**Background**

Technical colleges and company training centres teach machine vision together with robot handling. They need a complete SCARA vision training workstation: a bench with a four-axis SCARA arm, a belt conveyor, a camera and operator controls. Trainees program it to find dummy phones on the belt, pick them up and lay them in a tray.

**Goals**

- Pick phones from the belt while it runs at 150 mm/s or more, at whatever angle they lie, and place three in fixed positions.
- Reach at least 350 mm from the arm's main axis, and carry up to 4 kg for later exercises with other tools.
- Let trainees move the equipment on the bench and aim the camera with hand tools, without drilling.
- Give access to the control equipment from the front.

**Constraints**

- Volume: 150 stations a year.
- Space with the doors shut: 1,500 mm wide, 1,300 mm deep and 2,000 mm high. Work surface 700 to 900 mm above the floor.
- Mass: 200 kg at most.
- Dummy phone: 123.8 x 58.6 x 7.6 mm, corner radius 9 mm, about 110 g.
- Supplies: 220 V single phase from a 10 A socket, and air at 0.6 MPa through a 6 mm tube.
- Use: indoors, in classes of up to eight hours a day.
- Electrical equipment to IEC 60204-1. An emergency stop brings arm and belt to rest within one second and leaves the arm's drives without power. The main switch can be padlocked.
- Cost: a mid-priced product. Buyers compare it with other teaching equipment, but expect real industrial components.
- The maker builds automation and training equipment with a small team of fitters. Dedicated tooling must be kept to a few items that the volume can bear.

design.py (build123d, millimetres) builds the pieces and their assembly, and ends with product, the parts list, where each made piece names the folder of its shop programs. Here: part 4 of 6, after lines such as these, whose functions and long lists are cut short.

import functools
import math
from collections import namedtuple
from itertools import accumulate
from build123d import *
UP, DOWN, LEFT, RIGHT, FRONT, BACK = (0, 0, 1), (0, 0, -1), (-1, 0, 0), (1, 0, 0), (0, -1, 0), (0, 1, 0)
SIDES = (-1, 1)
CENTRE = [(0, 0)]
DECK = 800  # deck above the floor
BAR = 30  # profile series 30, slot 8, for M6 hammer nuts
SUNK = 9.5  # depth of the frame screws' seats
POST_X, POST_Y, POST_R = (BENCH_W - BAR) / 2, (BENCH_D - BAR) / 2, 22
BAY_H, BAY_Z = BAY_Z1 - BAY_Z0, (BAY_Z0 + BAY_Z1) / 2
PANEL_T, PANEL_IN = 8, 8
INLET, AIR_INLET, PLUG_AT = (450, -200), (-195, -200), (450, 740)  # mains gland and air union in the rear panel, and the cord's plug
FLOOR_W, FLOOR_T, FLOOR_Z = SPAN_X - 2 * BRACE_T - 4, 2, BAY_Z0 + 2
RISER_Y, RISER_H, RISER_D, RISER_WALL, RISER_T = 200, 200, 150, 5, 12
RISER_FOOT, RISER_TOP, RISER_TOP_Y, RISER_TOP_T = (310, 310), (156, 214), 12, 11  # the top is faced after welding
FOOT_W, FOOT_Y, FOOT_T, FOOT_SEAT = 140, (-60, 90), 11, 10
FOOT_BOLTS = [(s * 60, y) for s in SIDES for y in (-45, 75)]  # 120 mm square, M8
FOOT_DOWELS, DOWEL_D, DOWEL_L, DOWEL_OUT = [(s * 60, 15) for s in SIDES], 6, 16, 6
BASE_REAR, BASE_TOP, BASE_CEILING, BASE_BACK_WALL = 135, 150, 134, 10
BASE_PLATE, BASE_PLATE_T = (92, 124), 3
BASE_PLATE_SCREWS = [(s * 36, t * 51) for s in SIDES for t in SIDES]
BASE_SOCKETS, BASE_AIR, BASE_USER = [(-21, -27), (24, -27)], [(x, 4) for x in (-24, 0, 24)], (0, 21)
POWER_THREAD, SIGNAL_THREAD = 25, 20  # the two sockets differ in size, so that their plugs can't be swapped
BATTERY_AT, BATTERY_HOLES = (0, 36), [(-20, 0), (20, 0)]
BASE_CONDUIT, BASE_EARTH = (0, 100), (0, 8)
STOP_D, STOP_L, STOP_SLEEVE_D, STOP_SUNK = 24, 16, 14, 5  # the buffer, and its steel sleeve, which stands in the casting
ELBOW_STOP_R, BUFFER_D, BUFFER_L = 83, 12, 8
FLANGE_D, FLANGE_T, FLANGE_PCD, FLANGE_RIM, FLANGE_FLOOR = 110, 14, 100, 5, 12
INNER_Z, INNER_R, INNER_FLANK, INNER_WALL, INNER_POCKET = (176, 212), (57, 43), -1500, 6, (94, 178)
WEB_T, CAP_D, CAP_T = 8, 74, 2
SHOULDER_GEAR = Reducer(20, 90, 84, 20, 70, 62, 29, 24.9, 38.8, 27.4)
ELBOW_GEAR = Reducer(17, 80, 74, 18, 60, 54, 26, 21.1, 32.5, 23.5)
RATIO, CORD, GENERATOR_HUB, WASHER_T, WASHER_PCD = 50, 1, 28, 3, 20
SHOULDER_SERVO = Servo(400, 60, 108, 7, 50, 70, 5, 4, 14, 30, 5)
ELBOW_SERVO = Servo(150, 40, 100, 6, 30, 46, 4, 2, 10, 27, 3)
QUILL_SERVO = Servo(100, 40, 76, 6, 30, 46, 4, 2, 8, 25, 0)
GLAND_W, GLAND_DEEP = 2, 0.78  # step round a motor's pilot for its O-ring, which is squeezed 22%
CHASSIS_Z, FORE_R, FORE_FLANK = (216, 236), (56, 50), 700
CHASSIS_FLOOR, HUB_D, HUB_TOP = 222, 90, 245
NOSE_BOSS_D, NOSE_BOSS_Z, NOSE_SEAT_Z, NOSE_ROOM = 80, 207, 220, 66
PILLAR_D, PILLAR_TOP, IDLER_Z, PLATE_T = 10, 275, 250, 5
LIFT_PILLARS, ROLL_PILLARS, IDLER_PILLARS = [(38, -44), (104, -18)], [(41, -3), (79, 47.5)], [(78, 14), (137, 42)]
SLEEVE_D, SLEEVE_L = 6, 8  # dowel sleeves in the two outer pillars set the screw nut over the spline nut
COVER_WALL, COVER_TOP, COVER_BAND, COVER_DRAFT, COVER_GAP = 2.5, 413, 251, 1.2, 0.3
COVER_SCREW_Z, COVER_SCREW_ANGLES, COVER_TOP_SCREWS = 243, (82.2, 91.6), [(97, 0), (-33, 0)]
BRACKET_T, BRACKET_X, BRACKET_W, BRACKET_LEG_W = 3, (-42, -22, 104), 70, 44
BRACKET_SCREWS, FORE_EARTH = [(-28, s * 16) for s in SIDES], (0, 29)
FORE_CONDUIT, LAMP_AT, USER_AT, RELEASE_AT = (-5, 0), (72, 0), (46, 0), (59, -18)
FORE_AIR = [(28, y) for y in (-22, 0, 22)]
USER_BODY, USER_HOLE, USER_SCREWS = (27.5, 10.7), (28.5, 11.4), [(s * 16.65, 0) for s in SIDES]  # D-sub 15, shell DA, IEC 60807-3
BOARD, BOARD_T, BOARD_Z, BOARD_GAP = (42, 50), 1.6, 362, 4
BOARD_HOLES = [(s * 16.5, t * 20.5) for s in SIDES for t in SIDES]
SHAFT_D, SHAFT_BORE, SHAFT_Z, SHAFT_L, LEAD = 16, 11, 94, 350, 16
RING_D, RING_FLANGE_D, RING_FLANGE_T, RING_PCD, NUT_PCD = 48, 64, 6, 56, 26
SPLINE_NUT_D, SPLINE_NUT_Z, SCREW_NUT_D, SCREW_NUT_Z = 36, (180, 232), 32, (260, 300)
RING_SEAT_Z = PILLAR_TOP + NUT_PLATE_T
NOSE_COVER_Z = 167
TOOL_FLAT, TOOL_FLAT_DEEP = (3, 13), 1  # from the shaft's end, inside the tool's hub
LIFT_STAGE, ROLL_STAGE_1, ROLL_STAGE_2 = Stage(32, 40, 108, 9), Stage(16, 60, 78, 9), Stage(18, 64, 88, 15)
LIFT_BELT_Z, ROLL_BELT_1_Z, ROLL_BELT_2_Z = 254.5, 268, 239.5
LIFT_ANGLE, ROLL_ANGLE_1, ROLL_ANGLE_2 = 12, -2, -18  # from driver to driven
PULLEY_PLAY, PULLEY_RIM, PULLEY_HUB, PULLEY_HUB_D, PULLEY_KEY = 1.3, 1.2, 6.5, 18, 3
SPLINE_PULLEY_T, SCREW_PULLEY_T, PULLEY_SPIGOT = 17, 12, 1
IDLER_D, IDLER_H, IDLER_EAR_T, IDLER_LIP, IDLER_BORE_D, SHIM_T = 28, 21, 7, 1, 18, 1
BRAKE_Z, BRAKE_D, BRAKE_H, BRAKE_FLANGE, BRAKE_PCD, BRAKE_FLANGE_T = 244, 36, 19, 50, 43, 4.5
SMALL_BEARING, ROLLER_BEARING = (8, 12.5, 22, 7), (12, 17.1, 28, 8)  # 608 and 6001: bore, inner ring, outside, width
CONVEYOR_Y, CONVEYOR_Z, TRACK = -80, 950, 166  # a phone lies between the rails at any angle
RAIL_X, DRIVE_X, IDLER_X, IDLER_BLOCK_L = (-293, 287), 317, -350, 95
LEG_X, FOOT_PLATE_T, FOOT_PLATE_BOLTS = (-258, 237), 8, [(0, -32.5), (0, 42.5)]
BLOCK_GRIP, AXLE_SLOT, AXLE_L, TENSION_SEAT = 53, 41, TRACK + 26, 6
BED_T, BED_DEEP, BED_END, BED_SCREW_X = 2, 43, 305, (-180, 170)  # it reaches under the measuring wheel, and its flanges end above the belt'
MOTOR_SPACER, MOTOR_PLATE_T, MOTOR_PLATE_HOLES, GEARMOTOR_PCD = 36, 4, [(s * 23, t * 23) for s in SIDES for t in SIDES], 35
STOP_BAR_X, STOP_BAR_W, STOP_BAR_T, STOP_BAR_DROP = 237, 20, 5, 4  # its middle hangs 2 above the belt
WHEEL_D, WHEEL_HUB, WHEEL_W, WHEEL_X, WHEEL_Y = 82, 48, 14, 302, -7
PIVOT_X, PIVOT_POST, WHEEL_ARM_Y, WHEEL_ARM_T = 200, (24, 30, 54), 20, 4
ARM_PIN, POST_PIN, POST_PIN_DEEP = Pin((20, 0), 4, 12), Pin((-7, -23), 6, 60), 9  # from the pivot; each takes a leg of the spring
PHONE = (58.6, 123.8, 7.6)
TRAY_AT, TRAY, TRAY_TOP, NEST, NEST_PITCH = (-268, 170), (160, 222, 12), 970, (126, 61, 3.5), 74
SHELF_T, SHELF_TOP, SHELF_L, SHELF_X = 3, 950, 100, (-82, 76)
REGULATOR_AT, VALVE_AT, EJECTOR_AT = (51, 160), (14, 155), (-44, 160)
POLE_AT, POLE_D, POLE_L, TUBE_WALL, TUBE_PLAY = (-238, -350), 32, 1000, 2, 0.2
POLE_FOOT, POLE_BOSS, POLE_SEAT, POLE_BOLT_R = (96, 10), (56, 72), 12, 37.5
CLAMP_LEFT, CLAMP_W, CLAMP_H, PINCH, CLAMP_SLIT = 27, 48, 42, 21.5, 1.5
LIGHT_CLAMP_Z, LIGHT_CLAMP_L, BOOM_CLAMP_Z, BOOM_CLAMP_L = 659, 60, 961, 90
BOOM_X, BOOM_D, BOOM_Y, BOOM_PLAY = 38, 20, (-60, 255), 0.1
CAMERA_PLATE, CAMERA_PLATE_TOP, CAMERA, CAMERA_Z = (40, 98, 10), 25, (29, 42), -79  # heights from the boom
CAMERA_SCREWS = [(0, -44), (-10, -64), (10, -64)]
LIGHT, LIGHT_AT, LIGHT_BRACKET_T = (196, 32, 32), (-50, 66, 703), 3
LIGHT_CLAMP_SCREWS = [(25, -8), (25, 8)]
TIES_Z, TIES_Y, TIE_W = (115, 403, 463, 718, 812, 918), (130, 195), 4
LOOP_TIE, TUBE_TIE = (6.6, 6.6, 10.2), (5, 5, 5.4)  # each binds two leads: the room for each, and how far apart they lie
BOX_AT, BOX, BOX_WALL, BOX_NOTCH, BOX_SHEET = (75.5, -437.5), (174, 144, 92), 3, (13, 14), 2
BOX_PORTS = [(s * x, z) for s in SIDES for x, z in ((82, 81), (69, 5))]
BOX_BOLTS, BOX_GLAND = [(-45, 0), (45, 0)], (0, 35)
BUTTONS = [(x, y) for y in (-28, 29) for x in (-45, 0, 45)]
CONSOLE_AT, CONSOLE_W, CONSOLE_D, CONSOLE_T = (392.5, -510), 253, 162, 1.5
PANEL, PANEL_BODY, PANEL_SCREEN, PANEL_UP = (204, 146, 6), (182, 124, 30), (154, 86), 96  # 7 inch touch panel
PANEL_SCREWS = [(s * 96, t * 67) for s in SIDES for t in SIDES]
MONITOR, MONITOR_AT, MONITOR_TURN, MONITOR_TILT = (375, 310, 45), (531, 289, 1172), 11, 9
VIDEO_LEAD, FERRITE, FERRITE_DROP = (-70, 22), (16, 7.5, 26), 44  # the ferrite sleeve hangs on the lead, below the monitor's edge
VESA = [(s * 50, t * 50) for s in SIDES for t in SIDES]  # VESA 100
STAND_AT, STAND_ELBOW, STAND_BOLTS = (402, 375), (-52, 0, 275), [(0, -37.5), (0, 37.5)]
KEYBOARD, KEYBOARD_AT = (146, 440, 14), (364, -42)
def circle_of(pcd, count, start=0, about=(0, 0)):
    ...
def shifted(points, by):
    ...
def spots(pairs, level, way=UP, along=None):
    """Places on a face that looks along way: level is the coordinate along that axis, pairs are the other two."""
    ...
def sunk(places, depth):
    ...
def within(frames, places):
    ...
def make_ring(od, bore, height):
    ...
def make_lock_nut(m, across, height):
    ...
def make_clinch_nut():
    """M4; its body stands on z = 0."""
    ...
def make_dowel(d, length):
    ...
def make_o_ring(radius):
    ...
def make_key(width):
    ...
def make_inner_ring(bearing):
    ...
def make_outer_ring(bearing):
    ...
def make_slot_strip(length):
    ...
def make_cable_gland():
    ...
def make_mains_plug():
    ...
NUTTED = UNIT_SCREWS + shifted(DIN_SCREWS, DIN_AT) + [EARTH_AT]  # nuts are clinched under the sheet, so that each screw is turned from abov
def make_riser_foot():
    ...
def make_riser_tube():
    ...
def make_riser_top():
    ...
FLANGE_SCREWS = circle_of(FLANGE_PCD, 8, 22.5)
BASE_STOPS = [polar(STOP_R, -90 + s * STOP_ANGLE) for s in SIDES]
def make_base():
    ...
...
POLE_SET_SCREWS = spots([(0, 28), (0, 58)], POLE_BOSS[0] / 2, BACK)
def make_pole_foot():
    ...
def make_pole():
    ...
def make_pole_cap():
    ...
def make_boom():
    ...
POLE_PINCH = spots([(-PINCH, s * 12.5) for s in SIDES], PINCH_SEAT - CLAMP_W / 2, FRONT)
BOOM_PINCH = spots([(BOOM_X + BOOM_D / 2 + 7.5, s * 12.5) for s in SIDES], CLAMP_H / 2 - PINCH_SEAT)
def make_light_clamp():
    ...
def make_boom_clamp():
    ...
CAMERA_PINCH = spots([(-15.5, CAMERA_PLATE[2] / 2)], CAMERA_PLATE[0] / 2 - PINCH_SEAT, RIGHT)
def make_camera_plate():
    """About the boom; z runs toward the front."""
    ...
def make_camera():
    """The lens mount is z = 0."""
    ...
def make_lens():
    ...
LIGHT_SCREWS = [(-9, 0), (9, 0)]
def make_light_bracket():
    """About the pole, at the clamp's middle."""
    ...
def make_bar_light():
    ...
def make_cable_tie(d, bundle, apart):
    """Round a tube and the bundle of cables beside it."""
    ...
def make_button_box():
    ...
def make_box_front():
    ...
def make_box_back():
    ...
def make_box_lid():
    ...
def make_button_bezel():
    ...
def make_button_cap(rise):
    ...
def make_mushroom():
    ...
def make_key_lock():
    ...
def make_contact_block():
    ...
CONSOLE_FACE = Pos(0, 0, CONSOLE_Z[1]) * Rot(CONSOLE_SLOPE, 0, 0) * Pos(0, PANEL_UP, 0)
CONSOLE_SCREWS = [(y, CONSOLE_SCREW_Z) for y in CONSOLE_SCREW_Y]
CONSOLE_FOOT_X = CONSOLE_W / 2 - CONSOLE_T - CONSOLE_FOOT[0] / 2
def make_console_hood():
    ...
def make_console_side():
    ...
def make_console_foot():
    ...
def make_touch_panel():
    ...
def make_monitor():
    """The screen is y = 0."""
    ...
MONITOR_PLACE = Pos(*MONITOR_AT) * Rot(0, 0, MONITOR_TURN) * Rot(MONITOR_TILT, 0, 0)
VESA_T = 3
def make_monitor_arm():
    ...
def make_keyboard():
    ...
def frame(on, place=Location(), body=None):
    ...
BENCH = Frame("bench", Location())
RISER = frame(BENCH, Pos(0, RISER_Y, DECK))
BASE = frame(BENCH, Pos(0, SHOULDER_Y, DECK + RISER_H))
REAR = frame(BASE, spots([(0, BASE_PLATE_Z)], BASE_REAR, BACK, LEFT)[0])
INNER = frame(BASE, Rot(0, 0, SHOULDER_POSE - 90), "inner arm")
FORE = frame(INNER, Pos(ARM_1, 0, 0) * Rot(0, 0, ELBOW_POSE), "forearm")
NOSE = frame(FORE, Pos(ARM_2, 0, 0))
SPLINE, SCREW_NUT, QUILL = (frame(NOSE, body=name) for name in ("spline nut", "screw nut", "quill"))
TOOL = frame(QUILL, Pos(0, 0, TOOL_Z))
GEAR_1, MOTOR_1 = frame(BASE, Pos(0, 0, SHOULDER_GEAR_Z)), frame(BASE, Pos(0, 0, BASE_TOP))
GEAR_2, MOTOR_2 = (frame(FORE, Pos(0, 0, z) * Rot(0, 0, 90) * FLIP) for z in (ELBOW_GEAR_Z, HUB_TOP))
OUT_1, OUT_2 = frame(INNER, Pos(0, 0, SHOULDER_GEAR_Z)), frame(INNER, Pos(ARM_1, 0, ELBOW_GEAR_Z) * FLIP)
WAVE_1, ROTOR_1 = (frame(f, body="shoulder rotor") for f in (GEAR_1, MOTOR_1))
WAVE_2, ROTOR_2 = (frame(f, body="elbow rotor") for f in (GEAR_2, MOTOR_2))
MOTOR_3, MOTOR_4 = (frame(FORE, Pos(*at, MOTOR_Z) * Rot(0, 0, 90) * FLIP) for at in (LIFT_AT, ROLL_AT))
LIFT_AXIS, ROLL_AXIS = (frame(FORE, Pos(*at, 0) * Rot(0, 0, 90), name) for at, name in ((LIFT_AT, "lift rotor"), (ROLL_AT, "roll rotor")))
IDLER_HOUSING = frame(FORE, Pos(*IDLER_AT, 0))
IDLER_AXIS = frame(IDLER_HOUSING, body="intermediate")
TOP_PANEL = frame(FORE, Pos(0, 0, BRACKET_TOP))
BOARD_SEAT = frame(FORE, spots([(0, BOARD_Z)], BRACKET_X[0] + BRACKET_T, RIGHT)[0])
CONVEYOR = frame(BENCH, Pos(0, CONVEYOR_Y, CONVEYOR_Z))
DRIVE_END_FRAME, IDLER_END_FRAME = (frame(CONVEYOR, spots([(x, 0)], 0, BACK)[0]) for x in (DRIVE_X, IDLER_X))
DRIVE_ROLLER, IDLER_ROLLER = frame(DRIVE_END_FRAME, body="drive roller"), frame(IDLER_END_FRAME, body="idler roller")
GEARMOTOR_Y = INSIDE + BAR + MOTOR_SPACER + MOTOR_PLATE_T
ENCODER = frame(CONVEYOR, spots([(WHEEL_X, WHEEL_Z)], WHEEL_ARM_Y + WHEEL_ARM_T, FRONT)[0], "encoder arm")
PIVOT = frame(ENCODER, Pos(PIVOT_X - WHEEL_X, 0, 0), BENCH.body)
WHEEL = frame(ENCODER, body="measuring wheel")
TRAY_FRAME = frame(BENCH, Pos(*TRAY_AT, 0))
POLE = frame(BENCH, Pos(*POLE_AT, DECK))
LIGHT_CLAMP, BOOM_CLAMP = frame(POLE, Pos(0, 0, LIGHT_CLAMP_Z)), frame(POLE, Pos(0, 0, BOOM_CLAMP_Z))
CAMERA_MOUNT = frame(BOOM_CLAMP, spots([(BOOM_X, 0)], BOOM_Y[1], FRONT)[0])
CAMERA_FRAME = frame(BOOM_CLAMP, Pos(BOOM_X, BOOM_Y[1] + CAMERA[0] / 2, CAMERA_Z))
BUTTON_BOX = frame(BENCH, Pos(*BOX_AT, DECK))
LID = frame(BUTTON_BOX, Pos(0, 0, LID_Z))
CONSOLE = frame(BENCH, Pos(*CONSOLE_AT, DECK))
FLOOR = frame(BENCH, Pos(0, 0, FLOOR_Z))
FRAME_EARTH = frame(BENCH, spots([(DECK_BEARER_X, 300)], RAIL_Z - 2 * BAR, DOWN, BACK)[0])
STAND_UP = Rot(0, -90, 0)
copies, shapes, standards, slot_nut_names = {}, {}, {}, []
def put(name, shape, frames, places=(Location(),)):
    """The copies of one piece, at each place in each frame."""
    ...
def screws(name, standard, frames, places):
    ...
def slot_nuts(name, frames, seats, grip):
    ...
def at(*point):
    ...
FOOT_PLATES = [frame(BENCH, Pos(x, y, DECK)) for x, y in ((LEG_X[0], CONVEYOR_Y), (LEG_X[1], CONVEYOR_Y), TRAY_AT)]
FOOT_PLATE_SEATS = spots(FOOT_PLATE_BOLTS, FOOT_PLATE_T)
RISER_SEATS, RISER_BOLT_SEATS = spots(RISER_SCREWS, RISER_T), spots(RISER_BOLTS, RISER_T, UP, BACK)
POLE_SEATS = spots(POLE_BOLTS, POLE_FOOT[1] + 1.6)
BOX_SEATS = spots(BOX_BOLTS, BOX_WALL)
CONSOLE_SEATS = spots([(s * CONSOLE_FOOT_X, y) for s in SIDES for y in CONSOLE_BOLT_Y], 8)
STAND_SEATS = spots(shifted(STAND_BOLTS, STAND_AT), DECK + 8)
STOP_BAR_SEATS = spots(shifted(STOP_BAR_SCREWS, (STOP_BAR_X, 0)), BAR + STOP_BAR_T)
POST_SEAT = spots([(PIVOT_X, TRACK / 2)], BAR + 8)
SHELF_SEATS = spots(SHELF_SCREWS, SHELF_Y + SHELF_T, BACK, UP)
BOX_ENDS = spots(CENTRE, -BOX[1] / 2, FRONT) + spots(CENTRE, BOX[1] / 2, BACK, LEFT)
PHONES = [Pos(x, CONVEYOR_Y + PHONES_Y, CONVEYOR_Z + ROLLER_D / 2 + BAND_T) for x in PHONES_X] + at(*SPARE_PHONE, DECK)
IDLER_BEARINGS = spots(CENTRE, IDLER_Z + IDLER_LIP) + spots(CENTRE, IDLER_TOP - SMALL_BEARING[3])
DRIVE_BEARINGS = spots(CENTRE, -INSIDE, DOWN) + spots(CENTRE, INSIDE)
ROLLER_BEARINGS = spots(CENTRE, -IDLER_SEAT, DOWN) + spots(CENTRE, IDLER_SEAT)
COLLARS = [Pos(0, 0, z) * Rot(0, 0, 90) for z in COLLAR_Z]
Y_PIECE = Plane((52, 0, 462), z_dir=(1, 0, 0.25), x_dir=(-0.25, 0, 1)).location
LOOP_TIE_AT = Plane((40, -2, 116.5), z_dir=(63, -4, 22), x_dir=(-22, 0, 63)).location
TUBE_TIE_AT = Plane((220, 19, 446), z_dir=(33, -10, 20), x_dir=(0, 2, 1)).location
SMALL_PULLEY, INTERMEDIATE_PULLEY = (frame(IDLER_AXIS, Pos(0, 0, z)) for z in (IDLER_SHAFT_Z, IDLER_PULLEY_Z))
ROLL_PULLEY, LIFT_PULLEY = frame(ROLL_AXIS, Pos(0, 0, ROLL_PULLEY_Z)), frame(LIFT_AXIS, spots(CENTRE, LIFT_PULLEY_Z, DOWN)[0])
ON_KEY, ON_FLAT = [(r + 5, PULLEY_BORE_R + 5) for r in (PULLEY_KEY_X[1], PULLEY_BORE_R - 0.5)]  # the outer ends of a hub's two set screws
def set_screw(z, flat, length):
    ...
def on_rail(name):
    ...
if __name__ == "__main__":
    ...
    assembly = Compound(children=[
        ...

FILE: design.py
        *put("Plate nut", make_clinch_nut(), FLOOR, spots(NUTTED, -FLOOR_T, DOWN)),  # Plate nut
        *put("Frame earth washer", make_ring(18, 6.4, 1.4), FRAME_EARTH),  # Frame earth washer
        *put("Frame earth tag", make_ring(12, 6.4, 1), FRAME_EARTH, at(0, 0, 1.4)),  # Frame earth tag
        *screws("Frame earth screw", "ISO4762 M6x10", FRAME_EARTH, at(0, 0, 2.4)),  # Frame earth screw
        *slot_nuts("Frame earth nut", FRAME_EARTH, at(0, 0, 2.4), 2.4),  # Frame earth nut
        *on_rail("Earth terminals"),  # Earth terminals
        *on_rail("Breaker"),  # Breaker
        *on_rail("Mains terminals"),  # Mains terminals
        *on_rail("Computer outlet"),  # Computer outlet
        *on_rail("Monitor outlet"),  # Monitor outlet
        *on_rail("Contactor"),  # Contactor
        *on_rail("Second contactor"),  # Second contactor
        *on_rail("Safety relay"),  # Safety relay
        *on_rail("Supply terminals"),  # Supply terminals
        *on_rail("Signal terminals"),  # Signal terminals
        *on_rail("PLC"),  # PLC
        *on_rail("Conveyor drive"),  # Conveyor drive
        *on_rail("Light dimmer"),  # Light dimmer
        *put("Mains gland", make_cable_gland(), BENCH, spots([(INLET[0], BAY_Z + INLET[1])], POST_Y + PANEL_T / 2, BACK)),  # Mains gland
        *put("Mains gland nut", make_lock_nut(20, 24, 5), BENCH, spots([(INLET[0], BAY_Z + INLET[1])], POST_Y - PANEL_T / 2, BACK)),  # Mains gland nut
        *put("Air inlet", make_air_port(), BENCH, spots([(AIR_INLET[0], BAY_Z + AIR_INLET[1])], POST_Y + PANEL_T / 2, BACK)),  # Air inlet
        *put("Air inlet nut", make_lock_nut(14, 17, 4), BENCH, spots([(AIR_INLET[0], BAY_Z + AIR_INLET[1])], POST_Y - PANEL_T / 2, BACK)),  # Air inlet nut
        *put("Mains plug", make_mains_plug(), BENCH, at(*PLUG_AT)),  # Mains plug
        *put("Riser foot", make_riser_foot(), RISER),  # Riser foot
        *put("Riser tube", make_riser_tube(), RISER, at(0, 0, RISER_T)),  # Riser tube
        *put("Riser top", make_riser_top(), RISER, at(0, 0, RISER_H - RISER_TOP_T)),  # Riser top
        *screws("Riser screw", "ISO4762 M6x20", RISER, RISER_SEATS),  # Riser screw
        *slot_nuts("Riser nut", RISER, RISER_SEATS, RISER_T),  # Riser nut
        *screws("Riser bolt", "ISO4762 M6x50", RISER, RISER_BOLT_SEATS),  # Riser bolt
        *slot_nuts("Riser bolt nut", RISER, RISER_BOLT_SEATS, RISER_T + BAR),  # Riser bolt nut
        *put("Base dowel", make_dowel(DOWEL_D, DOWEL_L), BASE, spots(FOOT_DOWELS, DOWEL_OUT - DOWEL_L)),  # Base dowel
        *put("Base", make_base(), BASE),  # Base
        *put("Base washer", make_ring(16, 8.4, 1.6), BASE, spots(FOOT_BOLTS, FOOT_SEAT)),  # Base washer
        *screws("Base bolt", "ISO4762 M8x20", BASE, spots(FOOT_BOLTS, FOOT_SEAT + 1.6)),  # Base bolt
        *put("Shoulder flange", make_shoulder_flange(), MOTOR_1),  # Shoulder flange
        *screws("Shoulder flange screw", "ISO4762 M4x12", MOTOR_1, spots(FLANGE_SCREWS, FLANGE_RIM)),  # Shoulder flange screw
        *put("Shoulder motor", make_servo(SHOULDER_SERVO), MOTOR_1),  # Shoulder motor
        *put("Shoulder motor seal", make_o_ring(SHOULDER_SERVO.pilot / 2 + GLAND_W - 0.7), MOTOR_1, at(0, 0, GLAND_DEEP / 2)),  # Shoulder motor seal
        *put("Shoulder rotor", make_servo_rotor(SHOULDER_SERVO), ROTOR_1),  # Shoulder rotor
        *screws("Shoulder motor screw", "ISO4762 M5x14", MOTOR_1, spots(servo_holes(SHOULDER_SERVO), -SHOULDER_SERVO.flange, DOWN)),  # Shoulder motor screw
        *put("Shoulder key", make_key(SHOULDER_SERVO.key), ROTOR_1, [key_seat(SHOULDER_SERVO)]),  # Shoulder key
        *put("Shoulder wave generator", make_wave_generator(SHOULDER_GEAR, SHOULDER_SERVO), WAVE_1),  # Shoulder wave generator
        *put("Shoulder flexspline", make_reducer_housing(SHOULDER_GEAR), GEAR_1),  # Shoulder flexspline
        *put("Shoulder circular spline", make_reducer_output(SHOULDER_GEAR), OUT_1),  # Shoulder circular spline
        *put("Shoulder flange seal", make_o_ring(SHOULDER_GEAR.ring_in), GEAR_1, at(0, 0, 0.39)),  # Shoulder flange seal
        *put("Shoulder output seal", make_o_ring(SHOULDER_GEAR.ring_out), OUT_1, at(0, 0, SHOULDER_GEAR.length - 0.39)),  # Shoulder output seal
        *screws("Shoulder reducer screw", "ISO4762 M3x25", GEAR_1, spots(circle_of(SHOULDER_GEAR.pcd, 12, 15), SHOULDER_GEAR.height)),  # Shoulder reducer screw
        *screws("Shoulder output screw", "ISO4762 M3x25", OUT_1, spots(circle_of(SHOULDER_GEAR.out_pcd, 16), SHOULDER_GEAR.length + WEB_T)),  # Shoulder output screw
        *put("Generator washer", make_generator_washer(), [ROTOR_1], at(0, 0, SHOULDER_SERVO.reach)),  # Generator washer
        *put("Generator washer", make_generator_washer(), [ROTOR_2], at(0, 0, ELBOW_SERVO.reach)),  # Generator washer
        *screws("Generator screw", "ISO4762 M3x10", ROTOR_1, spots(circle_of(WASHER_PCD, 3, 60), SHOULDER_SERVO.reach + WASHER_T)),  # Generator screw
        *screws("Generator screw", "ISO4762 M3x10", ROTOR_2, spots(circle_of(WASHER_PCD, 3, 60), ELBOW_SERVO.reach + WASHER_T)),  # Generator screw
        *screws("Shaft end screw", "ISO4762 M4x12", ROTOR_1, spots(CENTRE, SHOULDER_SERVO.reach + WASHER_T)),  # Shaft end screw
        *screws("Shaft end screw", "ISO4762 M4x12", ROTOR_2, spots(CENTRE, ELBOW_SERVO.reach + WASHER_T)),  # Shaft end screw
        *put("Base stop", make_ring(STOP_D, STOP_SLEEVE_D, STOP_L), BASE, spots(BASE_STOPS, BASE_TOP)),  # Base stop
        *put("Base stop sleeve", make_ring(STOP_SLEEVE_D, 8.2, STOP_L + STOP_SUNK), BASE, spots(BASE_STOPS, BASE_TOP - STOP_SUNK)),  # Base stop sleeve
        *screws("Base stop screw", "ISO4762 M8x35", BASE, spots(BASE_STOPS, BASE_TOP + STOP_L)),  # Base stop screw
        *put("Connector plate", make_connector_plate(), REAR),  # Connector plate
        *screws("Connector plate screw", "ISO4762 M4x10", REAR, spots(BASE_PLATE_SCREWS, BASE_PLATE_T)),  # Connector plate screw
        *put("Base socket", make_base_socket(POWER_THREAD), REAR, spots(BASE_SOCKETS[:1], BASE_PLATE_T)),  # Base socket
        *put("Base socket nut", make_lock_nut(POWER_THREAD, 30, 5), REAR, spots(BASE_SOCKETS[:1], 0, UP, BACK)),  # Base socket nut
        *put("Encoder socket", make_base_socket(SIGNAL_THREAD), REAR, spots(BASE_SOCKETS[1:], BASE_PLATE_T)),  # Encoder socket
        *put("Encoder socket nut", make_lock_nut(SIGNAL_THREAD, 24, 5), REAR, spots(BASE_SOCKETS[1:], 0, UP, BACK)),  # Encoder socket nut
        *put("Encoder battery", make_battery(), REAR, at(*BATTERY_AT)),  # Encoder battery
        *screws("Battery screw", "ISO7380 M3x10", REAR, spots(shifted(BATTERY_HOLES, BATTERY_AT), BASE_PLATE_T)),  # Battery screw
        *put("Air port", make_air_port(), REAR, spots(BASE_AIR, BASE_PLATE_T)),  # Air port
        *put("Air port", make_air_port(), TOP_PANEL, spots(FORE_AIR, 0)),  # Air port
        *put("Air port nut", make_lock_nut(14, 17, 4), REAR, spots(BASE_AIR, 0)),  # Air port nut
        *put("Air port nut", make_lock_nut(14, 17, 4), TOP_PANEL, spots(FORE_AIR, -BRACKET_T)),  # Air port nut
        *put("User socket", make_user_socket(), REAR, spots([BASE_USER], BASE_PLATE_T)),  # User socket
        *put("User socket", make_user_socket(), TOP_PANEL, spots([USER_AT], 0, UP, BACK)),  # User socket
        *put("User socket screw", make_jack_post(), REAR, spots(shifted(USER_SCREWS, BASE_USER), BASE_PLATE_T + 1)),  # User socket screw
        *put("User socket screw", make_jack_post(), TOP_PANEL, spots(USER_SCREWS_FORE, 1)),  # User socket screw
        *put("Conduit gland", make_conduit_gland(), BASE, spots([BASE_CONDUIT], BASE_TOP)),  # Conduit gland
        *put("Conduit gland", make_conduit_gland(), TOP_PANEL, spots([FORE_CONDUIT], 0)),  # Conduit gland
        *put("Conduit gland nut", make_lock_nut(25, 30, 5), TOP_PANEL, spots([FORE_CONDUIT], -BRACKET_T, UP, BACK)),  # Conduit gland nut
        *put("Inner arm", make_inner_arm(), INNER),  # Inner arm
        *put("Arm cap", make_arm_cap(), INNER, spots(CENTRE, INNER_Z[1] - CAP_T) + spots([ELBOW_AT], INNER_Z[0] + CAP_T, DOWN)),  # Arm cap
        *screws("Arm cap screw", "ISO7380 M4x8", INNER, spots(CENTRE, INNER_Z[1]) + spots([ELBOW_AT], INNER_Z[0], DOWN)),  # Arm cap screw
        *put("Stop buffer", make_ring(BUFFER_D, 6.2, BUFFER_L), FORE, spots([(ELBOW_STOP_R, 0)], CHASSIS_Z[0], DOWN)),  # Stop buffer
        *screws("Stop screw", "ISO4762 M6x16", FORE, spots([(ELBOW_STOP_R, 0)], CHASSIS_Z[0] - BUFFER_L, DOWN)),  # Stop screw
        *put("Forearm chassis", make_forearm_chassis(), FORE),  # Forearm chassis
        *put("Elbow motor", make_servo(ELBOW_SERVO), MOTOR_2),  # Elbow motor
        *put("Elbow motor seal", make_o_ring(ELBOW_SERVO.pilot / 2 + GLAND_W - 0.7), MOTOR_2, at(0, 0, GLAND_DEEP / 2)),  # Elbow motor seal
        *put("Elbow rotor", make_servo_rotor(ELBOW_SERVO), ROTOR_2),  # Elbow rotor
        *screws("Elbow motor screw", "ISO4762 M4x12", FORE, spots(servo_holes(ELBOW_SERVO), HUB_TOP + ELBOW_SERVO.flange)),  # Elbow motor screw
        *put("Elbow key", make_key(ELBOW_SERVO.key), ROTOR_2, [key_seat(ELBOW_SERVO)]),  # Elbow key
        *put("Elbow wave generator", make_wave_generator(ELBOW_GEAR, ELBOW_SERVO), WAVE_2),  # Elbow wave generator
        *put("Elbow flexspline", make_reducer_housing(ELBOW_GEAR), GEAR_2),  # Elbow flexspline
        *put("Elbow circular spline", make_reducer_output(ELBOW_GEAR), OUT_2),  # Elbow circular spline
        *put("Elbow flange seal", make_o_ring(ELBOW_GEAR.ring_in), GEAR_2, at(0, 0, 0.39)),  # Elbow flange seal
        *put("Elbow output seal", make_o_ring(ELBOW_GEAR.ring_out), OUT_2, at(0, 0, ELBOW_GEAR.length - 0.39)),  # Elbow output seal
        *screws("Elbow reducer screw", "ISO4762 M3x25", GEAR_2, spots(circle_of(ELBOW_GEAR.pcd, 12, 15), ELBOW_GEAR.height)),  # Elbow reducer screw
        *screws("Elbow output screw", "ISO4762 M3x25", OUT_2, spots(circle_of(ELBOW_GEAR.out_pcd, 16), ELBOW_GEAR.length + WEB_T)),  # Elbow output screw
        *put("Spline nut bearing", make_nut_ring(SPLINE_NUT_D, NOSE_SEAT_Z - NOSE_BOSS_Z - 1), NOSE, at(0, 0, NOSE_SEAT_Z)),  # Spline nut bearing
        *put("Spline nut", make_spline_nut(), SPLINE),  # Spline nut
        *put("Spline pulley", make_spline_pulley(), SPLINE, at(0, 0, SPLINE_NUT_Z[1] - PULLEY_SPIGOT)),  # Spline pulley
        *screws("Spline pulley screw", "ISO4762 M3x20", SPLINE, spots(circle_of(NUT_PCD, 6), SPLINE_NUT_Z[1] - PULLEY_SPIGOT + SPLINE_PULLEY_T - PULLEY_SCREW_SEAT)),  # Spline pulley screw
        *screws("Spline bearing screw", "ISO4762 M4x16", NOSE, spots(circle_of(RING_PCD, 6), NOSE_SEAT_Z + RING_FLANGE_T)),  # Spline bearing screw
        *put("Nut plate", make_nut_plate(), NOSE, at(0, 0, PILLAR_TOP)),  # Nut plate
        *put("Dowel sleeve", make_dowel_sleeve(), FORE, spots(DOWELLED, PILLAR_TOP - SLEEVE_L / 2)),  # Dowel sleeve
        *screws("Nut plate screw", "ISO4762 M4x20", FORE, spots(NUT_PILLARS, RING_SEAT_Z)),  # Nut plate screw
        *put("Screw nut bearing", make_nut_ring(SCREW_NUT_D, 15), NOSE, at(0, 0, RING_SEAT_Z)),  # Screw nut bearing
        *put("Screw nut", make_screw_nut(), SCREW_NUT),  # Screw nut
        *put("Quill buffer", make_quill_buffer(), SCREW_NUT, at(0, 0, SCREW_NUT_Z[1] - QUILL_CAP_GRIP)),  # Quill buffer
        *screws("Buffer set screw", "ISO4026 M3x6", SCREW_NUT, [p for way in (FRONT, BACK) for p in spots([(0, SCREW_NUT_Z[1] - QUILL_CAP_GRIP / 2)], way[1] * (SCREW_NUT_D / 2 + 6), way)]),  # Buffer set screw
        *put("Screw pulley", make_screw_pulley(), SCREW_NUT, spots(CENTRE, SCREW_NUT_Z[0] + PULLEY_SPIGOT, DOWN)),  # Screw pulley
        *screws("Screw pulley screw", "ISO4762 M3x14", SCREW_NUT, spots(circle_of(NUT_PCD, 6), SCREW_NUT_Z[0] + PULLEY_SPIGOT - SCREW_PULLEY_T + PULLEY_SCREW_SEAT, DOWN)),  # Screw pulley screw
        *screws("Screw bearing screw", "ISO4762 M4x14", NOSE, spots(circle_of(RING_PCD, 6), RING_SEAT_Z + RING_FLANGE_T)),  # Screw bearing screw
        *put("Quill", make_quill(), QUILL, at(0, 0, SHAFT_Z)),  # Quill
        *put("Stop collar", make_stop_collar(), QUILL, COLLARS),  # Stop collar
        *screws("Collar screw", "ISO4762 M3x14", QUILL, within(COLLARS, COLLAR_SCREW)),  # Collar screw
        *put("Intermediate housing", make_intermediate_housing(), IDLER_HOUSING, at(0, 0, IDLER_Z)),  # Intermediate housing
        *put("Slot washer", make_ring(9, 4.3, 0.8), FORE, spots(IDLER_PILLARS, IDLER_Z + IDLER_EAR_T) + spots(LIFT_PILLARS + ROLL_PILLARS, MOTOR_Z)),  # Slot washer
        *screws("Intermediate housing screw", "ISO4762 M4x16", FORE, spots(IDLER_PILLARS, IDLER_Z + IDLER_EAR_T + 0.8)),  # Intermediate housing screw
        *put("Intermediate outer ring", make_outer_ring(SMALL_BEARING), IDLER_HOUSING, IDLER_BEARINGS),  # Intermediate outer ring
        *put("Intermediate inner ring", make_inner_ring(SMALL_BEARING), IDLER_AXIS, IDLER_BEARINGS),  # Intermediate inner ring
        *put("Bearing spacer", make_bearing_spacer(), IDLER_HOUSING, at(0, 0, IDLER_Z + IDLER_LIP + SMALL_BEARING[3])),  # Bearing spacer
        *put("Intermediate shaft", make_intermediate_shaft(), IDLER_AXIS, at(0, 0, IDLER_SHAFT_Z)),  # Intermediate shaft
        *put("Pulley key", make_key(PULLEY_KEY), SMALL_PULLEY, IDLER_KEYS),  # Pulley key
        *put("Pulley shim", make_ring(12, 8.1, SHIM_T), IDLER_AXIS, at(0, 0, IDLER_TOP)),  # Pulley shim
        *put("Intermediate pulley", make_intermediate_pulley(), INTERMEDIATE_PULLEY),  # Intermediate pulley
        *put("Small pulley", make_flanged_pulley(ROLL_STAGE_2, True), SMALL_PULLEY),  # Small pulley
        *put("Roll pulley", make_flanged_pulley(ROLL_STAGE_1), ROLL_PULLEY),  # Roll pulley
        *put("Lift pulley", make_flanged_pulley(LIFT_STAGE), LIFT_PULLEY),  # Lift pulley
        *screws("Pulley set screw", "ISO4026 M3x5", SMALL_PULLEY, hub_screws(PULLEY_HUB / 2, ON_KEY)),  # Pulley set screw
        *screws("Pulley set screw", "ISO4026 M3x5", INTERMEDIATE_PULLEY, hub_screws(IDLER_SCREW_Z, ON_KEY)),  # Pulley set screw
        *screws("Pulley set screw", "ISO4026 M3x5", [ROLL_PULLEY, LIFT_PULLEY], hub_screws(PULLEY_HUB / 2, ON_FLAT)),  # Pulley set screw
        *put("Quill motor", make_servo(QUILL_SERVO), [MOTOR_3, MOTOR_4]),  # Quill motor
        *put("Quill rotor", make_servo_rotor(QUILL_SERVO), [frame(MOTOR_3, body="lift rotor"), frame(MOTOR_4, body="roll rotor")]),  # Quill rotor
        *screws("Quill motor screw", "ISO4762 M4x12", [MOTOR_3, MOTOR_4], spots(servo_holes(QUILL_SERVO), -QUILL_SERVO.flange, DOWN)),  # Quill motor screw
        *put("Lift motor plate", make_lift_motor_plate(), FORE, at(0, 0, PILLAR_TOP)),  # Lift motor plate
        *put("Roll motor plate", make_roll_motor_plate(), FORE, at(0, 0, PILLAR_TOP)),  # Roll motor plate
        *screws("Motor plate screw", "ISO4762 M4x14", FORE, spots(LIFT_PILLARS + ROLL_PILLARS, MOTOR_Z + 0.8)),  # Motor plate screw
        *put("Brake", make_brake(), FORE, at(*LIFT_AT, BRAKE_Z)),  # Brake
        *put("Brake disc", make_brake_disc(), LIFT_AXIS, at(0, 0, BRAKE_Z)),  # Brake disc
        *put("Brake shaft", make_brake_shaft(), LIFT_AXIS, at(0, 0, BRAKE_Z)),  # Brake shaft
        *put("Brake spacer", make_ring(6, 3.2, PILLAR_TOP - BRAKE_Z), FORE, spots(shifted(BRAKE_SCREWS, LIFT_AT), BRAKE_Z)),  # Brake spacer
        *screws("Brake screw", "ISO4762 M3x40", FORE, spots(shifted(BRAKE_SCREWS, LIFT_AT), BRAKE_Z - BRAKE_FLANGE_T, DOWN)),  # Brake screw
        *put("Lift belt", make_toothed_belt(LIFT_STAGE), FORE, [Pos(*LIFT_AT, LIFT_BELT_Z) * Rot(0, 0, LIFT_ANGLE)]),  # Lift belt
        *put("First roll belt", make_toothed_belt(ROLL_STAGE_1), FORE, [Pos(*ROLL_AT, ROLL_BELT_1_Z) * Rot(0, 0, ROLL_ANGLE_1)]),  # First roll belt
        *put("Second roll belt", make_toothed_belt(ROLL_STAGE_2), FORE, [Pos(*IDLER_AT, ROLL_BELT_2_Z) * Rot(0, 0, ROLL_ANGLE_2)]),  # Second roll belt
        *put("Forearm bracket", make_forearm_bracket(), FORE),  # Forearm bracket
        *screws("Bracket screw", "ISO4762 M4x8", FORE, spots(BRACKET_SCREWS, HUB_TOP + BRACKET_T)),  # Bracket screw
        *put("Brake board", make_brake_board(), BOARD_SEAT, at(0, 0, BOARD_GAP)),  # Brake board
        *put("Board spacer", make_ring(6, 3.2, BOARD_GAP), BOARD_SEAT, spots(BOARD_HOLES, 0)),  # Board spacer
        *screws("Board screw", "ISO4762 M3x10", BOARD_SEAT, spots(BOARD_HOLES, BOARD_GAP + BOARD_T)),  # Board screw
        *put("Arm lamp", make_arm_lamp(), TOP_PANEL, at(*LAMP_AT)),  # Arm lamp
        *put("Arm lamp nut", make_lock_nut(22, 25, 4), TOP_PANEL, at(*LAMP_AT, -BRACKET_T)),  # Arm lamp nut
        *put("Release button", make_release_button(), TOP_PANEL, at(*RELEASE_AT)),  # Release button
        *put("Release button nut", make_lock_nut(10, 12, 3), TOP_PANEL, at(*RELEASE_AT, -BRACKET_T)),  # Release button nut
        *put("Forearm cover", make_forearm_cover(), FORE),  # Forearm cover
        *screws("Cover rim screw", "ISO10642 M3x8", FORE, rim_seats(RIM_SCREW_INSET)),  # Cover rim screw
        *screws("Cover top screw", "ISO7380 M3x6", FORE, spots(COVER_TOP_SCREWS, COVER_TOP)),  # Cover top screw
        *put("Nose cover", make_nose_cover(), NOSE, at(0, 0, NOSE_COVER_Z)),  # Nose cover
        *screws("Nose cover screw", "ISO7380 M3x12", NOSE, spots(circle_of(RING_PCD, 3, 30), NOSE_BOSS_Z - NOSE_FLANGE_T, DOWN)),  # Nose cover screw
        *put("Tube Y", make_tube_y(), FORE, [Y_PIECE]),  # Tube Y
        *put("Tube tie", make_cable_tie(*TUBE_TIE), FORE, [TUBE_TIE_AT]),  # Tube tie
        *put("Suction tool", make_suction_tool(), TOOL),  # Suction tool
        *screws("Tool screw", "ISO4762 M4x12", TOOL, TOOL_SCREW),  # Tool screw
        *screws("Tool set screw", "ISO4026 M5x8", TOOL, sunk(TOOL_SET_SCREW, TOOL_FLAT_DEEP)),  # Tool set screw
        *screws("Tool plug", "ISO4026 M3x3", TOOL, sunk(TOOL_PLUGS, 0.1)),  # Tool plug
        *put("Tool fitting", make_push_in_fitting(), TOOL, TOOL_PORTS),  # Tool fitting
        *put("Suction cup", make_suction_cup(), TOOL),  # Suction cup
        *put("Foot plate", make_foot_plate(), FOOT_PLATES),  # Foot plate
        *screws("Foot plate screw", "ISO4762 M6x16", FOOT_PLATES, FOOT_PLATE_SEATS),  # Foot plate screw
        *slot_nuts("Foot plate nut", FOOT_PLATES, FOOT_PLATE_SEATS, FOOT_PLATE_T),  # Foot plate nut
        *screws("Leg foot screw", "ISO10642 M6x20", FOOT_PLATES, spots(LEG_CORES, 0, DOWN)),  # Leg foot screw
        *put("Conveyor leg", make_conveyor_leg(), FOOT_PLATES[:2], [Pos(0, s * TRACK / 2, FOOT_PLATE_T + LEG_H / 2) * STAND_UP for s in SIDES]),  # Conveyor leg
        *put("Conveyor rail", make_conveyor_rail(), CONVEYOR, spots([(RAIL_MID, s * TRACK / 2) for s in SIDES], 0)),  # Conveyor rail
        *screws("Conveyor rail screw", "ISO4762 M6x65", CONVEYOR, spots([(x, s * TRACK / 2) for s in SIDES for x in LEG_SCREW_X], BAR - SUNK)),  # Conveyor rail screw
        *put("Conveyor strip", make_slot_strip(RAIL_L), CONVEYOR, [p for way in (FRONT, BACK) for p in spots([(RAIL_MID, s * BAR / 2) for s in SIDES], way[1] * (INSIDE + BAR), way)]),  # Conveyor strip

        *put("Drive block", make_drive_block(), DRIVE_END_FRAME, spots(CENTRE, -INSIDE)),  # Drive block
        *put("Motor block", make_motor_block(), DRIVE_END_FRAME, spots(CENTRE, INSIDE, DOWN)),  # Motor block
        *put("Idler block", make_idler_block(), IDLER_END_FRAME, spots(CENTRE, -TRACK / 2) + spots(CENTRE, TRACK / 2)),  # Idler block
        *screws("Block screw", "ISO4762 M6x65", CONVEYOR, [p for way, x in zip((LEFT, RIGHT), RAIL_X) for p in spots([(s * TRACK / 2, t * BAR / 2) for s in SIDES for t in SIDES], x + way[0] * BLOCK_GRIP, way)]),  # Block screw
        *put("Drive roller", make_drive_roller(), DRIVE_ROLLER),  # Drive roller
        *put("Drive outer ring", make_outer_ring(ROLLER_BEARING), DRIVE_END_FRAME, DRIVE_BEARINGS),  # Drive outer ring
        *put("Drive inner ring", make_inner_ring(ROLLER_BEARING), DRIVE_ROLLER, DRIVE_BEARINGS),  # Drive inner ring
        *put("Idler roller", make_idler_roller(), IDLER_ROLLER),  # Idler roller
        *put("Idler axle", make_idler_axle(), IDLER_END_FRAME),  # Idler axle
        *put("Idler outer ring", make_outer_ring(ROLLER_BEARING), IDLER_ROLLER, ROLLER_BEARINGS),  # Idler outer ring
        *put("Idler inner ring", make_inner_ring(ROLLER_BEARING), IDLER_END_FRAME, ROLLER_BEARINGS),  # Idler inner ring
        *screws("Tension screw", "ISO4762 M5x45", IDLER_END_FRAME, spots([(0, s * TRACK / 2) for s in SIDES], IDLER_END + TENSION_SEAT, LEFT)),  # Tension screw
        *put("Slider bed", make_slider_bed(), CONVEYOR),  # Slider bed
        *screws("Bed screw", "ISO7380 M6x10", CONVEYOR, BED_SCREWS),  # Bed screw
        *slot_nuts("Bed nut", CONVEYOR, BED_SCREWS, BED_T),  # Bed nut
        *put("Conveyor belt", make_conveyor_belt(), CONVEYOR),  # Conveyor belt
        *put("Roller coupling", make_roller_coupling(), DRIVE_ROLLER, at(0, 0, COUPLING_Y)),  # Roller coupling
        *screws("Coupling set screw", "ISO4026 M4x6", DRIVE_ROLLER, set_screw(COUPLING_Y + COUPLING_SCREWS[0], 5, 6) + set_screw(COUPLING_Y + COUPLING_SCREWS[1], 3, 6)),  # Coupling set screw
        *put("Gearmotor spacer", make_ring(8, 4.3, MOTOR_SPACER), DRIVE_END_FRAME, spots(MOTOR_PLATE_HOLES, INSIDE + BAR)),  # Gearmotor spacer
        *put("Gearmotor plate", make_gearmotor_plate(), DRIVE_END_FRAME, at(0, 0, GEARMOTOR_Y - MOTOR_PLATE_T)),  # Gearmotor plate
        *screws("Gearmotor plate screw", "ISO4762 M4x45", DRIVE_END_FRAME, spots(MOTOR_PLATE_HOLES, GEARMOTOR_Y)),  # Gearmotor plate screw
        *put("Gearmotor", make_gearmotor(), DRIVE_END_FRAME, at(0, 0, GEARMOTOR_Y)),  # Gearmotor
        *put("Gearmotor shaft", make_gearmotor_shaft(), DRIVE_ROLLER, at(0, 0, GEARMOTOR_Y)),  # Gearmotor shaft
        *screws("Gearmotor screw", "ISO4762 M4x10", DRIVE_END_FRAME, spots(circle_of(GEARMOTOR_PCD, 4), GEARMOTOR_Y - MOTOR_PLATE_T, DOWN)),  # Gearmotor screw
        *put("Stop bar", make_stop_bar(), CONVEYOR, at(STOP_BAR_X, 0, BAR)),  # Stop bar
        *screws("Stop bar screw", "ISO7380 M6x12", CONVEYOR, STOP_BAR_SEATS),  # Stop bar screw
        *slot_nuts("Stop bar nut", CONVEYOR, STOP_BAR_SEATS, STOP_BAR_T),  # Stop bar nut
        *put("Encoder post", make_encoder_post(), CONVEYOR, at(PIVOT_X, TRACK / 2, BAR)),  # Encoder post
        *screws("Encoder post screw", "ISO4762 M6x16", CONVEYOR, POST_SEAT),  # Encoder post screw
        *slot_nuts("Encoder post nut", CONVEYOR, POST_SEAT, 8),  # Encoder post nut
        *put("Post pin", make_dowel(POST_PIN.d, POST_PIN.length), PIVOT, at(*POST_PIN.at, -PIVOT_L - POST_PIN_DEEP)),  # Post pin
        *put("Encoder spacer", make_encoder_spacer(), PIVOT),  # Encoder spacer
        *put("Encoder spring", make_encoder_spring(), PIVOT),  # Encoder spring
        *put("Encoder arm", make_encoder_arm(), ENCODER),  # Encoder arm
        *put("Arm pin", make_dowel(ARM_PIN.d, ARM_PIN.length), frame(PIVOT, body=ENCODER.body), at(*ARM_PIN.at, WHEEL_ARM_T - ARM_PIN.length)),  # Arm pin
        *put("Encoder arm washer", make_ring(18, 6.4, 1.6), PIVOT, at(0, 0, PIVOT_GRIP)),  # Encoder arm washer
        *screws("Encoder arm screw", "ISO4762 M6x60", PIVOT, at(0, 0, PIVOT_GRIP + 1.6)),  # Encoder arm screw
        *put("Belt encoder", make_belt_encoder(), ENCODER),  # Belt encoder
        *put("Encoder shaft", make_encoder_shaft(), WHEEL),  # Encoder shaft
        *screws("Encoder screw", "ISO7380 M3x10", ENCODER, spots(ENCODER_SCREWS, WHEEL_ARM_T)),  # Encoder screw
        *put("Wheel hub", make_wheel_hub(), WHEEL, at(0, 0, ENCODER_REACH)),  # Wheel hub
        *put("Wheel tyre", make_wheel_tyre(), WHEEL, at(0, 0, ENCODER_REACH)),  # Wheel tyre
        *screws("Wheel set screw", "ISO4026 M3x5", WHEEL, set_screw(ENCODER_REACH - WHEEL_W - 4, 2.5, 5)),  # Wheel set screw
        *put("Phone", make_phone(), BENCH, PHONES),  # Phone
        *put("Phone screen", make_glass(PHONE_GLASS), BENCH, within(PHONES, at(0, 0, PHONE[2]))),  # Phone screen
        *put("Tray leg", make_tray_leg(), FOOT_PLATES[2], [Pos(0, s * TRACK / 2, FOOT_PLATE_T + TRAY_LEG_H / 2) * STAND_UP for s in SIDES]),  # Tray leg
        *put("Tray", make_tray(), TRAY_FRAME, at(0, 0, TRAY_TOP)),  # Tray
        *screws("Tray screw", "ISO10642 M6x20", TRAY_FRAME, spots(LEG_CORES, TRAY_TOP - NEST[2])),  # Tray screw
        *put("Air shelf", make_air_shelf(), TRAY_FRAME),  # Air shelf
        *screws("Shelf screw", "ISO4762 M6x10", TRAY_FRAME, SHELF_SEATS),  # Shelf screw
        *slot_nuts("Shelf nut", TRAY_FRAME, SHELF_SEATS, SHELF_T),  # Shelf nut
        *put("Regulator", make_regulator_body(), TRAY_FRAME, at(*REGULATOR_AT, SHELF_TOP)),  # Regulator
        *put("Regulator ring", make_regulator_ring(), TRAY_FRAME, at(*REGULATOR_AT, SHELF_TOP)),  # Regulator ring
        *put("Regulator knob", make_regulator_knob(), TRAY_FRAME, at(*REGULATOR_AT, SHELF_TOP)),  # Regulator knob
        *put("Air valve", make_air_valve(), TRAY_FRAME, at(*VALVE_AT, SHELF_TOP)),  # Air valve
        *put("Ejector", make_ejector(), TRAY_FRAME, at(*EJECTOR_AT, SHELF_TOP)),  # Ejector
        *screws("Air unit screw", "ISO4762 M4x8", TRAY_FRAME, spots([p for unit in AIR_UNITS for p in shifted(AIR_FEET, unit)], SHELF_TOP - SHELF_T, DOWN)),  # Air unit screw
        *put("Pole foot", make_pole_foot(), POLE),  # Pole foot
        *put("Pole washer", make_ring(12, 6.4, 1.6), POLE, sunk(POLE_SEATS, 1.6)),  # Pole washer
        *screws("Pole foot screw", "ISO4762 M6x20", POLE, POLE_SEATS),  # Pole foot screw
        *slot_nuts("Pole foot nut", POLE, POLE_SEATS, POLE_FOOT[1] + 1.6),  # Pole foot nut
        *put("Pole", make_pole(), POLE, at(0, 0, POLE_SEAT)),  # Pole
        *put("Pole cap", make_pole_cap(), POLE, at(0, 0, POLE_L)),  # Pole cap
        *screws("Pole set screw", "ISO4026 M6x12", POLE, POLE_SET_SCREWS),  # Pole set screw
        *put("Light clamp", make_light_clamp(), LIGHT_CLAMP),  # Light clamp
        *put("Boom clamp", make_boom_clamp(), BOOM_CLAMP),  # Boom clamp
        *screws("Pole pinch screw", "ISO4762 M4x30", [LIGHT_CLAMP, BOOM_CLAMP], POLE_PINCH),  # Pole pinch screw
        *put("Boom", make_boom(), BOOM_CLAMP, spots([(BOOM_X, 0)], BOOM_Y[0], BACK)),  # Boom
        *screws("Boom pinch screw", "ISO4762 M4x30", BOOM_CLAMP, BOOM_PINCH),  # Boom pinch screw
        *put("Camera plate", make_camera_plate(), CAMERA_MOUNT),  # Camera plate
        *screws("Camera pinch screw", "ISO4762 M4x30", CAMERA_MOUNT, CAMERA_PINCH),  # Camera pinch screw
        *put("Camera", make_camera(), CAMERA_FRAME),  # Camera
        *put("Lens", make_lens(), CAMERA_FRAME),  # Lens
        *put("Camera washer", make_ring(7, 3.2, 0.5), CAMERA_MOUNT, spots(CAMERA_SCREWS, CAMERA_PLATE[2])),  # Camera washer
        *screws("Camera screw", "ISO4762 M3x14", CAMERA_MOUNT, spots(CAMERA_SCREWS, CAMERA_PLATE[2] + 0.5)),  # Camera screw
        *put("Light bracket", make_light_bracket(), LIGHT_CLAMP),  # Light bracket
        *screws("Light bracket screw", "ISO4762 M4x10", LIGHT_CLAMP, spots(LIGHT_CLAMP_SCREWS, CLAMP_W / 2 + LIGHT_BRACKET_T, BACK)),  # Light bracket screw
        *put("Bar light", make_bar_light(), POLE, at(*LIGHT_AT)),  # Bar light
        *screws("Light screw", "ISO4762 M4x10", POLE, spots(shifted(LIGHT_SCREWS, LIGHT_AT[1:]), LIGHT_AT[0] - LIGHT_BRACKET_T, LEFT)),  # Light screw
        *put("Cable tie", make_cable_tie(POLE_D, 18, 20), POLE, [Pos(0, 0, z) * Rot(0, 0, 25 if z < LIGHT_CLAMP_Z else 90) for z in TIES_Z]),  # Cable tie
        *put("Boom tie", make_cable_tie(BOOM_D, 15, 13), BOOM_CLAMP, [p for y in TIES_Y for p in spots([(BOOM_X, 0)], y, BACK, UP)]),  # Boom tie
        *put("Loop tie", make_cable_tie(*LOOP_TIE), CAMERA_FRAME, [LOOP_TIE_AT]),  # Loop tie
        *put("Button box", make_button_box(), BUTTON_BOX),  # Button box
        *screws("Box screw", "ISO4762 M6x10", BUTTON_BOX, BOX_SEATS),  # Box screw
        *slot_nuts("Box nut", BUTTON_BOX, BOX_SEATS, BOX_WALL),  # Box nut
        *put("Box front", make_box_front(), BUTTON_BOX, BOX_ENDS[:1]),  # Box front
        *put("Box back", make_box_back(), BUTTON_BOX, BOX_ENDS[1:]),  # Box back
        *screws("Box end screw", "ISO7380 M3x8", BUTTON_BOX, within(BOX_ENDS, spots(BOX_PORTS, BOX_SHEET))),  # Box end screw
        *put("Box gland", make_cable_gland(), BUTTON_BOX, within(BOX_ENDS[1:], spots([BOX_GLAND], BOX_SHEET))),  # Box gland
        *put("Box gland nut", make_lock_nut(20, 24, 5), BUTTON_BOX, within(BOX_ENDS[1:], spots([BOX_GLAND], 0))),  # Box gland nut
        *put("Box lid", make_box_lid(), LID, at(0, 0, -BOX_SHEET)),  # Box lid
        *put("Button bezel", make_button_bezel(), LID, spots(BUTTONS, 0)),  # Button bezel
        *put("Button nut", make_lock_nut(22, 26, 5), LID, spots(BUTTONS, -BOX_SHEET)),  # Button nut
        *put("Contact block", make_contact_block(), LID, spots(BUTTONS, 0)),  # Contact block
        *put("Yellow button", make_button_cap(8), LID, spots(BUTTONS[:1], 0)),  # Yellow button
        *put("Green button", make_button_cap(8), LID, spots(BUTTONS[1:2], 0)),  # Green button
        *put("Red button", make_button_cap(8), LID, spots(BUTTONS[2:3], 0)),  # Red button
        *put("Key lock", make_key_lock(), LID, spots(BUTTONS[3:4], 0)),  # Key lock
        *put("Power lamp", make_button_cap(13), LID, spots(BUTTONS[4:5], 0)),  # Power lamp
        *put("Emergency stop", make_mushroom(), LID, spots(BUTTONS[5:], 0)),  # Emergency stop
        *put("Console hood", make_console_hood(), CONSOLE),  # Console hood
        *put("Console side", make_console_side(), CONSOLE, spots(CENTRE, -CONSOLE_W / 2, RIGHT) + spots(CENTRE, CONSOLE_W / 2 - CONSOLE_T, RIGHT)),  # Console side
        *put("Console foot", make_console_foot(), CONSOLE, spots([(s * CONSOLE_FOOT_X, 0) for s in SIDES], 0)),  # Console foot
        *screws("Console foot screw", "ISO4762 M6x16", CONSOLE, CONSOLE_SEATS),  # Console foot screw
        *slot_nuts("Console foot nut", CONSOLE, CONSOLE_SEATS, 8),  # Console foot nut
        *screws("Console screw", "ISO7380 M4x10", CONSOLE, [p for way in (LEFT, RIGHT) for p in spots(CONSOLE_SCREWS, way[0] * CONSOLE_W / 2, way)]),  # Console screw
        *put("Touch panel", make_touch_panel(), CONSOLE, [CONSOLE_FACE]),  # Touch panel
        *put("Touch screen", make_glass(PANEL_SCREEN), CONSOLE, [CONSOLE_FACE * Pos(0, 3, PANEL[2] - 1)]),  # Touch screen
        *screws("Touch panel screw", "ISO4762 M3x5", CONSOLE, within([CONSOLE_FACE], spots(PANEL_SCREWS, -CONSOLE_T, DOWN))),  # Touch panel screw
        *put("Monitor arm", make_monitor_arm(), BENCH, at(*STAND_AT, DECK)),  # Monitor arm
        *screws("Monitor arm screw", "ISO4762 M6x16", BENCH, STAND_SEATS),  # Monitor arm screw
        *slot_nuts("Monitor arm nut", BENCH, STAND_SEATS, 8),  # Monitor arm nut
        *put("Monitor", make_monitor(), BENCH, [MONITOR_PLACE]),  # Monitor
        *put("Lead ferrite", make_ring(*FERRITE), BENCH, [MONITOR_PLACE * Pos(*VIDEO_LEAD, -MONITOR[1] / 2 - FERRITE_DROP)]),  # Lead ferrite
        *screws("Monitor screw", "ISO4762 M4x10", BENCH, within([MONITOR_PLACE], spots(VESA, MONITOR[2] + VESA_T, BACK))),  # Monitor screw
        *put("Keyboard", make_keyboard(), BENCH, at(*KEYBOARD_AT, DECK)),  # Keyboard
    ])


    # ============================================================ what the pieces are
    BAR_ALU, PROFILE_ALU, SHEET_ALU, CAST_ALU = "aluminium 6061-T6", "aluminium 6063-T6", "aluminium 5052-H32", "aluminium A356"
    WHITE, CREAM, BLACK = "#e4e4de paint", "#e9e4d2 paint", "#141414 plastic"
    MADE = [
        (PROFILE_ALU, "aluminium", ["Left post", "Right post", "Top rail", "Bottom rail", "Side rail", "Cross bar", "Deck bearer", "Upright", "Deck plank", "Riser plank", "Pole plank", "Front grommet plank", "Middle grommet plank", "Rear grommet plank",
                                    "Door rail", "Door stile", "Hinge stile", "Conveyor leg", "Conveyor rail", "Tray leg"]),
        (PROFILE_ALU, "#141414 paint", ["Button box"]),
        ("ABS", "#b9bfc0 plastic", ["Front panel", "Side panel", "Switch panel", "Rear panel"]),
        ("ABS", "#e6e4da plastic", ["Door infill"]),
        ("ABS", "#e4e4de plastic", ["Forearm cover"]),
        ("acetal (POM)", "#e4e4de plastic", ["Nose cover"]),
        ("acetal (POM)", BLACK, ["Quill buffer"]),
        ("galvanised steel DX51D", "zinc steel", ["Floor plate", "Slider bed"]),
        ("steel DC01", "zinc steel", ["Forearm bracket", "Connector plate"]),
        ("steel DC01", CREAM, ["Console hood", "Console side"]),
        ("mild steel S235", WHITE, ["Riser foot", "Riser tube", "Riser top"]),
        (CAST_ALU, WHITE, ["Base", "Inner arm"]),
        (CAST_ALU, "#8f9496 paint", ["Forearm chassis"]),
        (SHEET_ALU, WHITE, ["Arm cap", "Box lid"]),
        (SHEET_ALU, "#141414 paint", ["Box front", "Box back"]),
        (SHEET_ALU, "aluminium", ["Side brace", "Gearmotor plate", "Encoder arm", "Air shelf", "Light bracket", "Foot plate"]),
        (BAR_ALU, "aluminium", ["Shoulder flange", "Spline pulley", "Screw pulley", "Intermediate pulley", "Intermediate housing", "Bearing spacer", "Nut plate", "Lift motor plate", "Roll motor plate", "Stop collar", "Suction tool",
                                "Drive block", "Motor block", "Idler block", "Idler roller", "Roller coupling", "Stop bar", "Encoder post", "Tray", "Pole foot", "Light clamp", "Boom clamp", "Camera plate", "Console foot"]),
        ("steel C45", "blackened steel", ["Generator washer", "Intermediate shaft", "Brake shaft", "Idler axle", "Encoder spacer"]),
        ("spring steel", "steel", ["Encoder spring"]),
        ("steel C45", "zinc steel", ["Drive roller"]),
        ("stainless steel 304", "stainless steel", ["Pole", "Boom"]),
        ("FR4", "green plastic", ["Brake board"]),
    ]
    # What is bought: its name, then for each of its pieces the material, finish and grams (None: by its volume)
    TIES = ("Cable tie", "Boom tie", "Loop tie", "Tube tie")
    STEEL, ALU, NYLON, BRASS = ("steel", "steel"), ("aluminium", "aluminium"), ("PA6", BLACK), ("brass", "chrome")
    CASE, RUBBER, GLASS = ("aluminium", "#1c1c1c paint"), ("rubber", "black rubber"), ("glass", "#15181c plastic")
    BOUGHT = {
        "corner bracket for profile 30, die-cast": {"Gusset": (*ALU, None)},
        "hammer nut for profile 30, slot 8, M6, steel": {name: ("steel", "zinc steel", None) for name in slot_nut_names},
        "cover strip for slot 8, PVC, cut to length": {name: ("PVC", BLACK, None) for name in ("Long strip", "Side strip", "Upright strip", "Jamb strip", "Short strip", "Conveyor strip")},
        "end cap for round corner profile 30": {"Post cap": (*NYLON, None)},
        "levelling foot 40, M8": {"Levelling foot": ("steel", "zinc steel", 60)},
        "snap-in desk grommet 50": {"Grommet": ("ABS", BLACK, None)},
        "snap-in cable grommet 18": {"Cable bush": ("PA6", "grey plastic", None)},
        "ribbed plug for tube 32": {"Pole cap": ("HDPE", BLACK, None)},
        "toothed lock washer M4": {"Earth washer": (*STEEL, None)},
        "serrated contact washer M6, 18 across, whose teeth bite through anodising": {"Frame earth washer": (*STEEL, None)},
        "earth ring terminal M6": {"Frame earth tag": (*BRASS, None)},
        "corner cleat for door profile 20 x 30": {"Corner cleat": (*ALU, None)},
        "profile hinge 50 x 50, nylon": {"Frame leaf": (*NYLON, None), "Door leaf": (*NYLON, None)},
        "bridge handle 120, nylon, tapped M6": {"Door handle": (*NYLON, 45)},
        "double magnetic door catch": {"Door catch": (*NYLON, 40)},
        "self-adhesive strike plate for a magnetic catch": {"Strike plate": ("steel", "zinc steel", None)},
        "four-axis robot controller with servo drives and a two-channel stop input, 220 V 800 W": {"Robot controller": ("steel", "#33363a paint", 7500)},
        "fanless vision computer, 220 V 90 W": {"Vision computer": (*CASE, 2200)},
        "enclosed power supply 220 V to 24 V 6.5 A, fused, with overload protection": {"Power supply": (*ALU, 480)},
        "top hat rail 35 x 7.5, EN 60715": {"DIN rail": ("steel", "zinc steel", None)},
        "earth ring terminal M4": {"Earth tag": (*BRASS, None)},
        "two-pole main switch 250 V 20 A for a 22 mm hole, takes a padlock": {"Main switch": ("PA6", "#b01820 plastic", 45)},
        "contact block 250 V 20 A, finger-safe, clips on the main switch": {"Main switch contacts": (*NYLON, 50)},
        "circuit breaker with overcurrent and residual current trips (RCBO) 220 V C10 30 mA, clips on the rail": {"Breaker": ("PA6", "white plastic", 200)},
        "five earth terminal blocks 4 mm2, which clip on the rail and bond to it": {"Earth terminals": ("PA6", "#8fae1e plastic", 110)},
        "five two-level terminal blocks 4 mm2, bridged, clip on the rail": {"Mains terminals": ("PA6", "grey plastic", 100), "Supply terminals": ("PA6", "grey plastic", 100)},
        "eight two-level terminal blocks 2.5 mm2, clip on the rail": {"Signal terminals": ("PA6", "grey plastic", 130)},
        "socket outlet 220 V 10 A with earth, clips on the rail": {"Computer outlet": ("PA6", "white plastic", 90), "Monitor outlet": ("PA6", "white plastic", 90)},
        "contactor 220 V 12 A with mirror contact, coil 24 V, clips on the rail": {name: ("PA6", "grey plastic", 330) for name in ("Contactor", "Second contactor")},
        "two-channel safety relay 24 V with four instant and three delayed contacts, clips on the rail": {"Safety relay": ("PA6", "yellow plastic", 330)},
        "PLC 24 V, 16 inputs, 14 outputs, clips on the rail": {"PLC": ("ABS", "dark grey plastic", 400)},
        "DC motor drive 24 V 5 A, clips on the rail": {"Conveyor drive": ("ABS", "dark grey plastic", 160)},
        "LED dimmer 24 V 1 A, clips on the rail": {"Light dimmer": ("ABS", BLACK, 130)},
        "mains plug 220 V 10 A with earth": {"Mains plug": ("PVC", BLACK, 45)},
        "cable gland M20 with strain relief": {"Mains gland": (*NYLON, None), "Box gland": (*NYLON, None)},
        "lock nut M20": {name: (*NYLON, None) for name in ("Mains gland nut", "Box gland nut", "Encoder socket nut")},
        "lock nut M10 x 1": {"Release button nut": (*BRASS, None)},
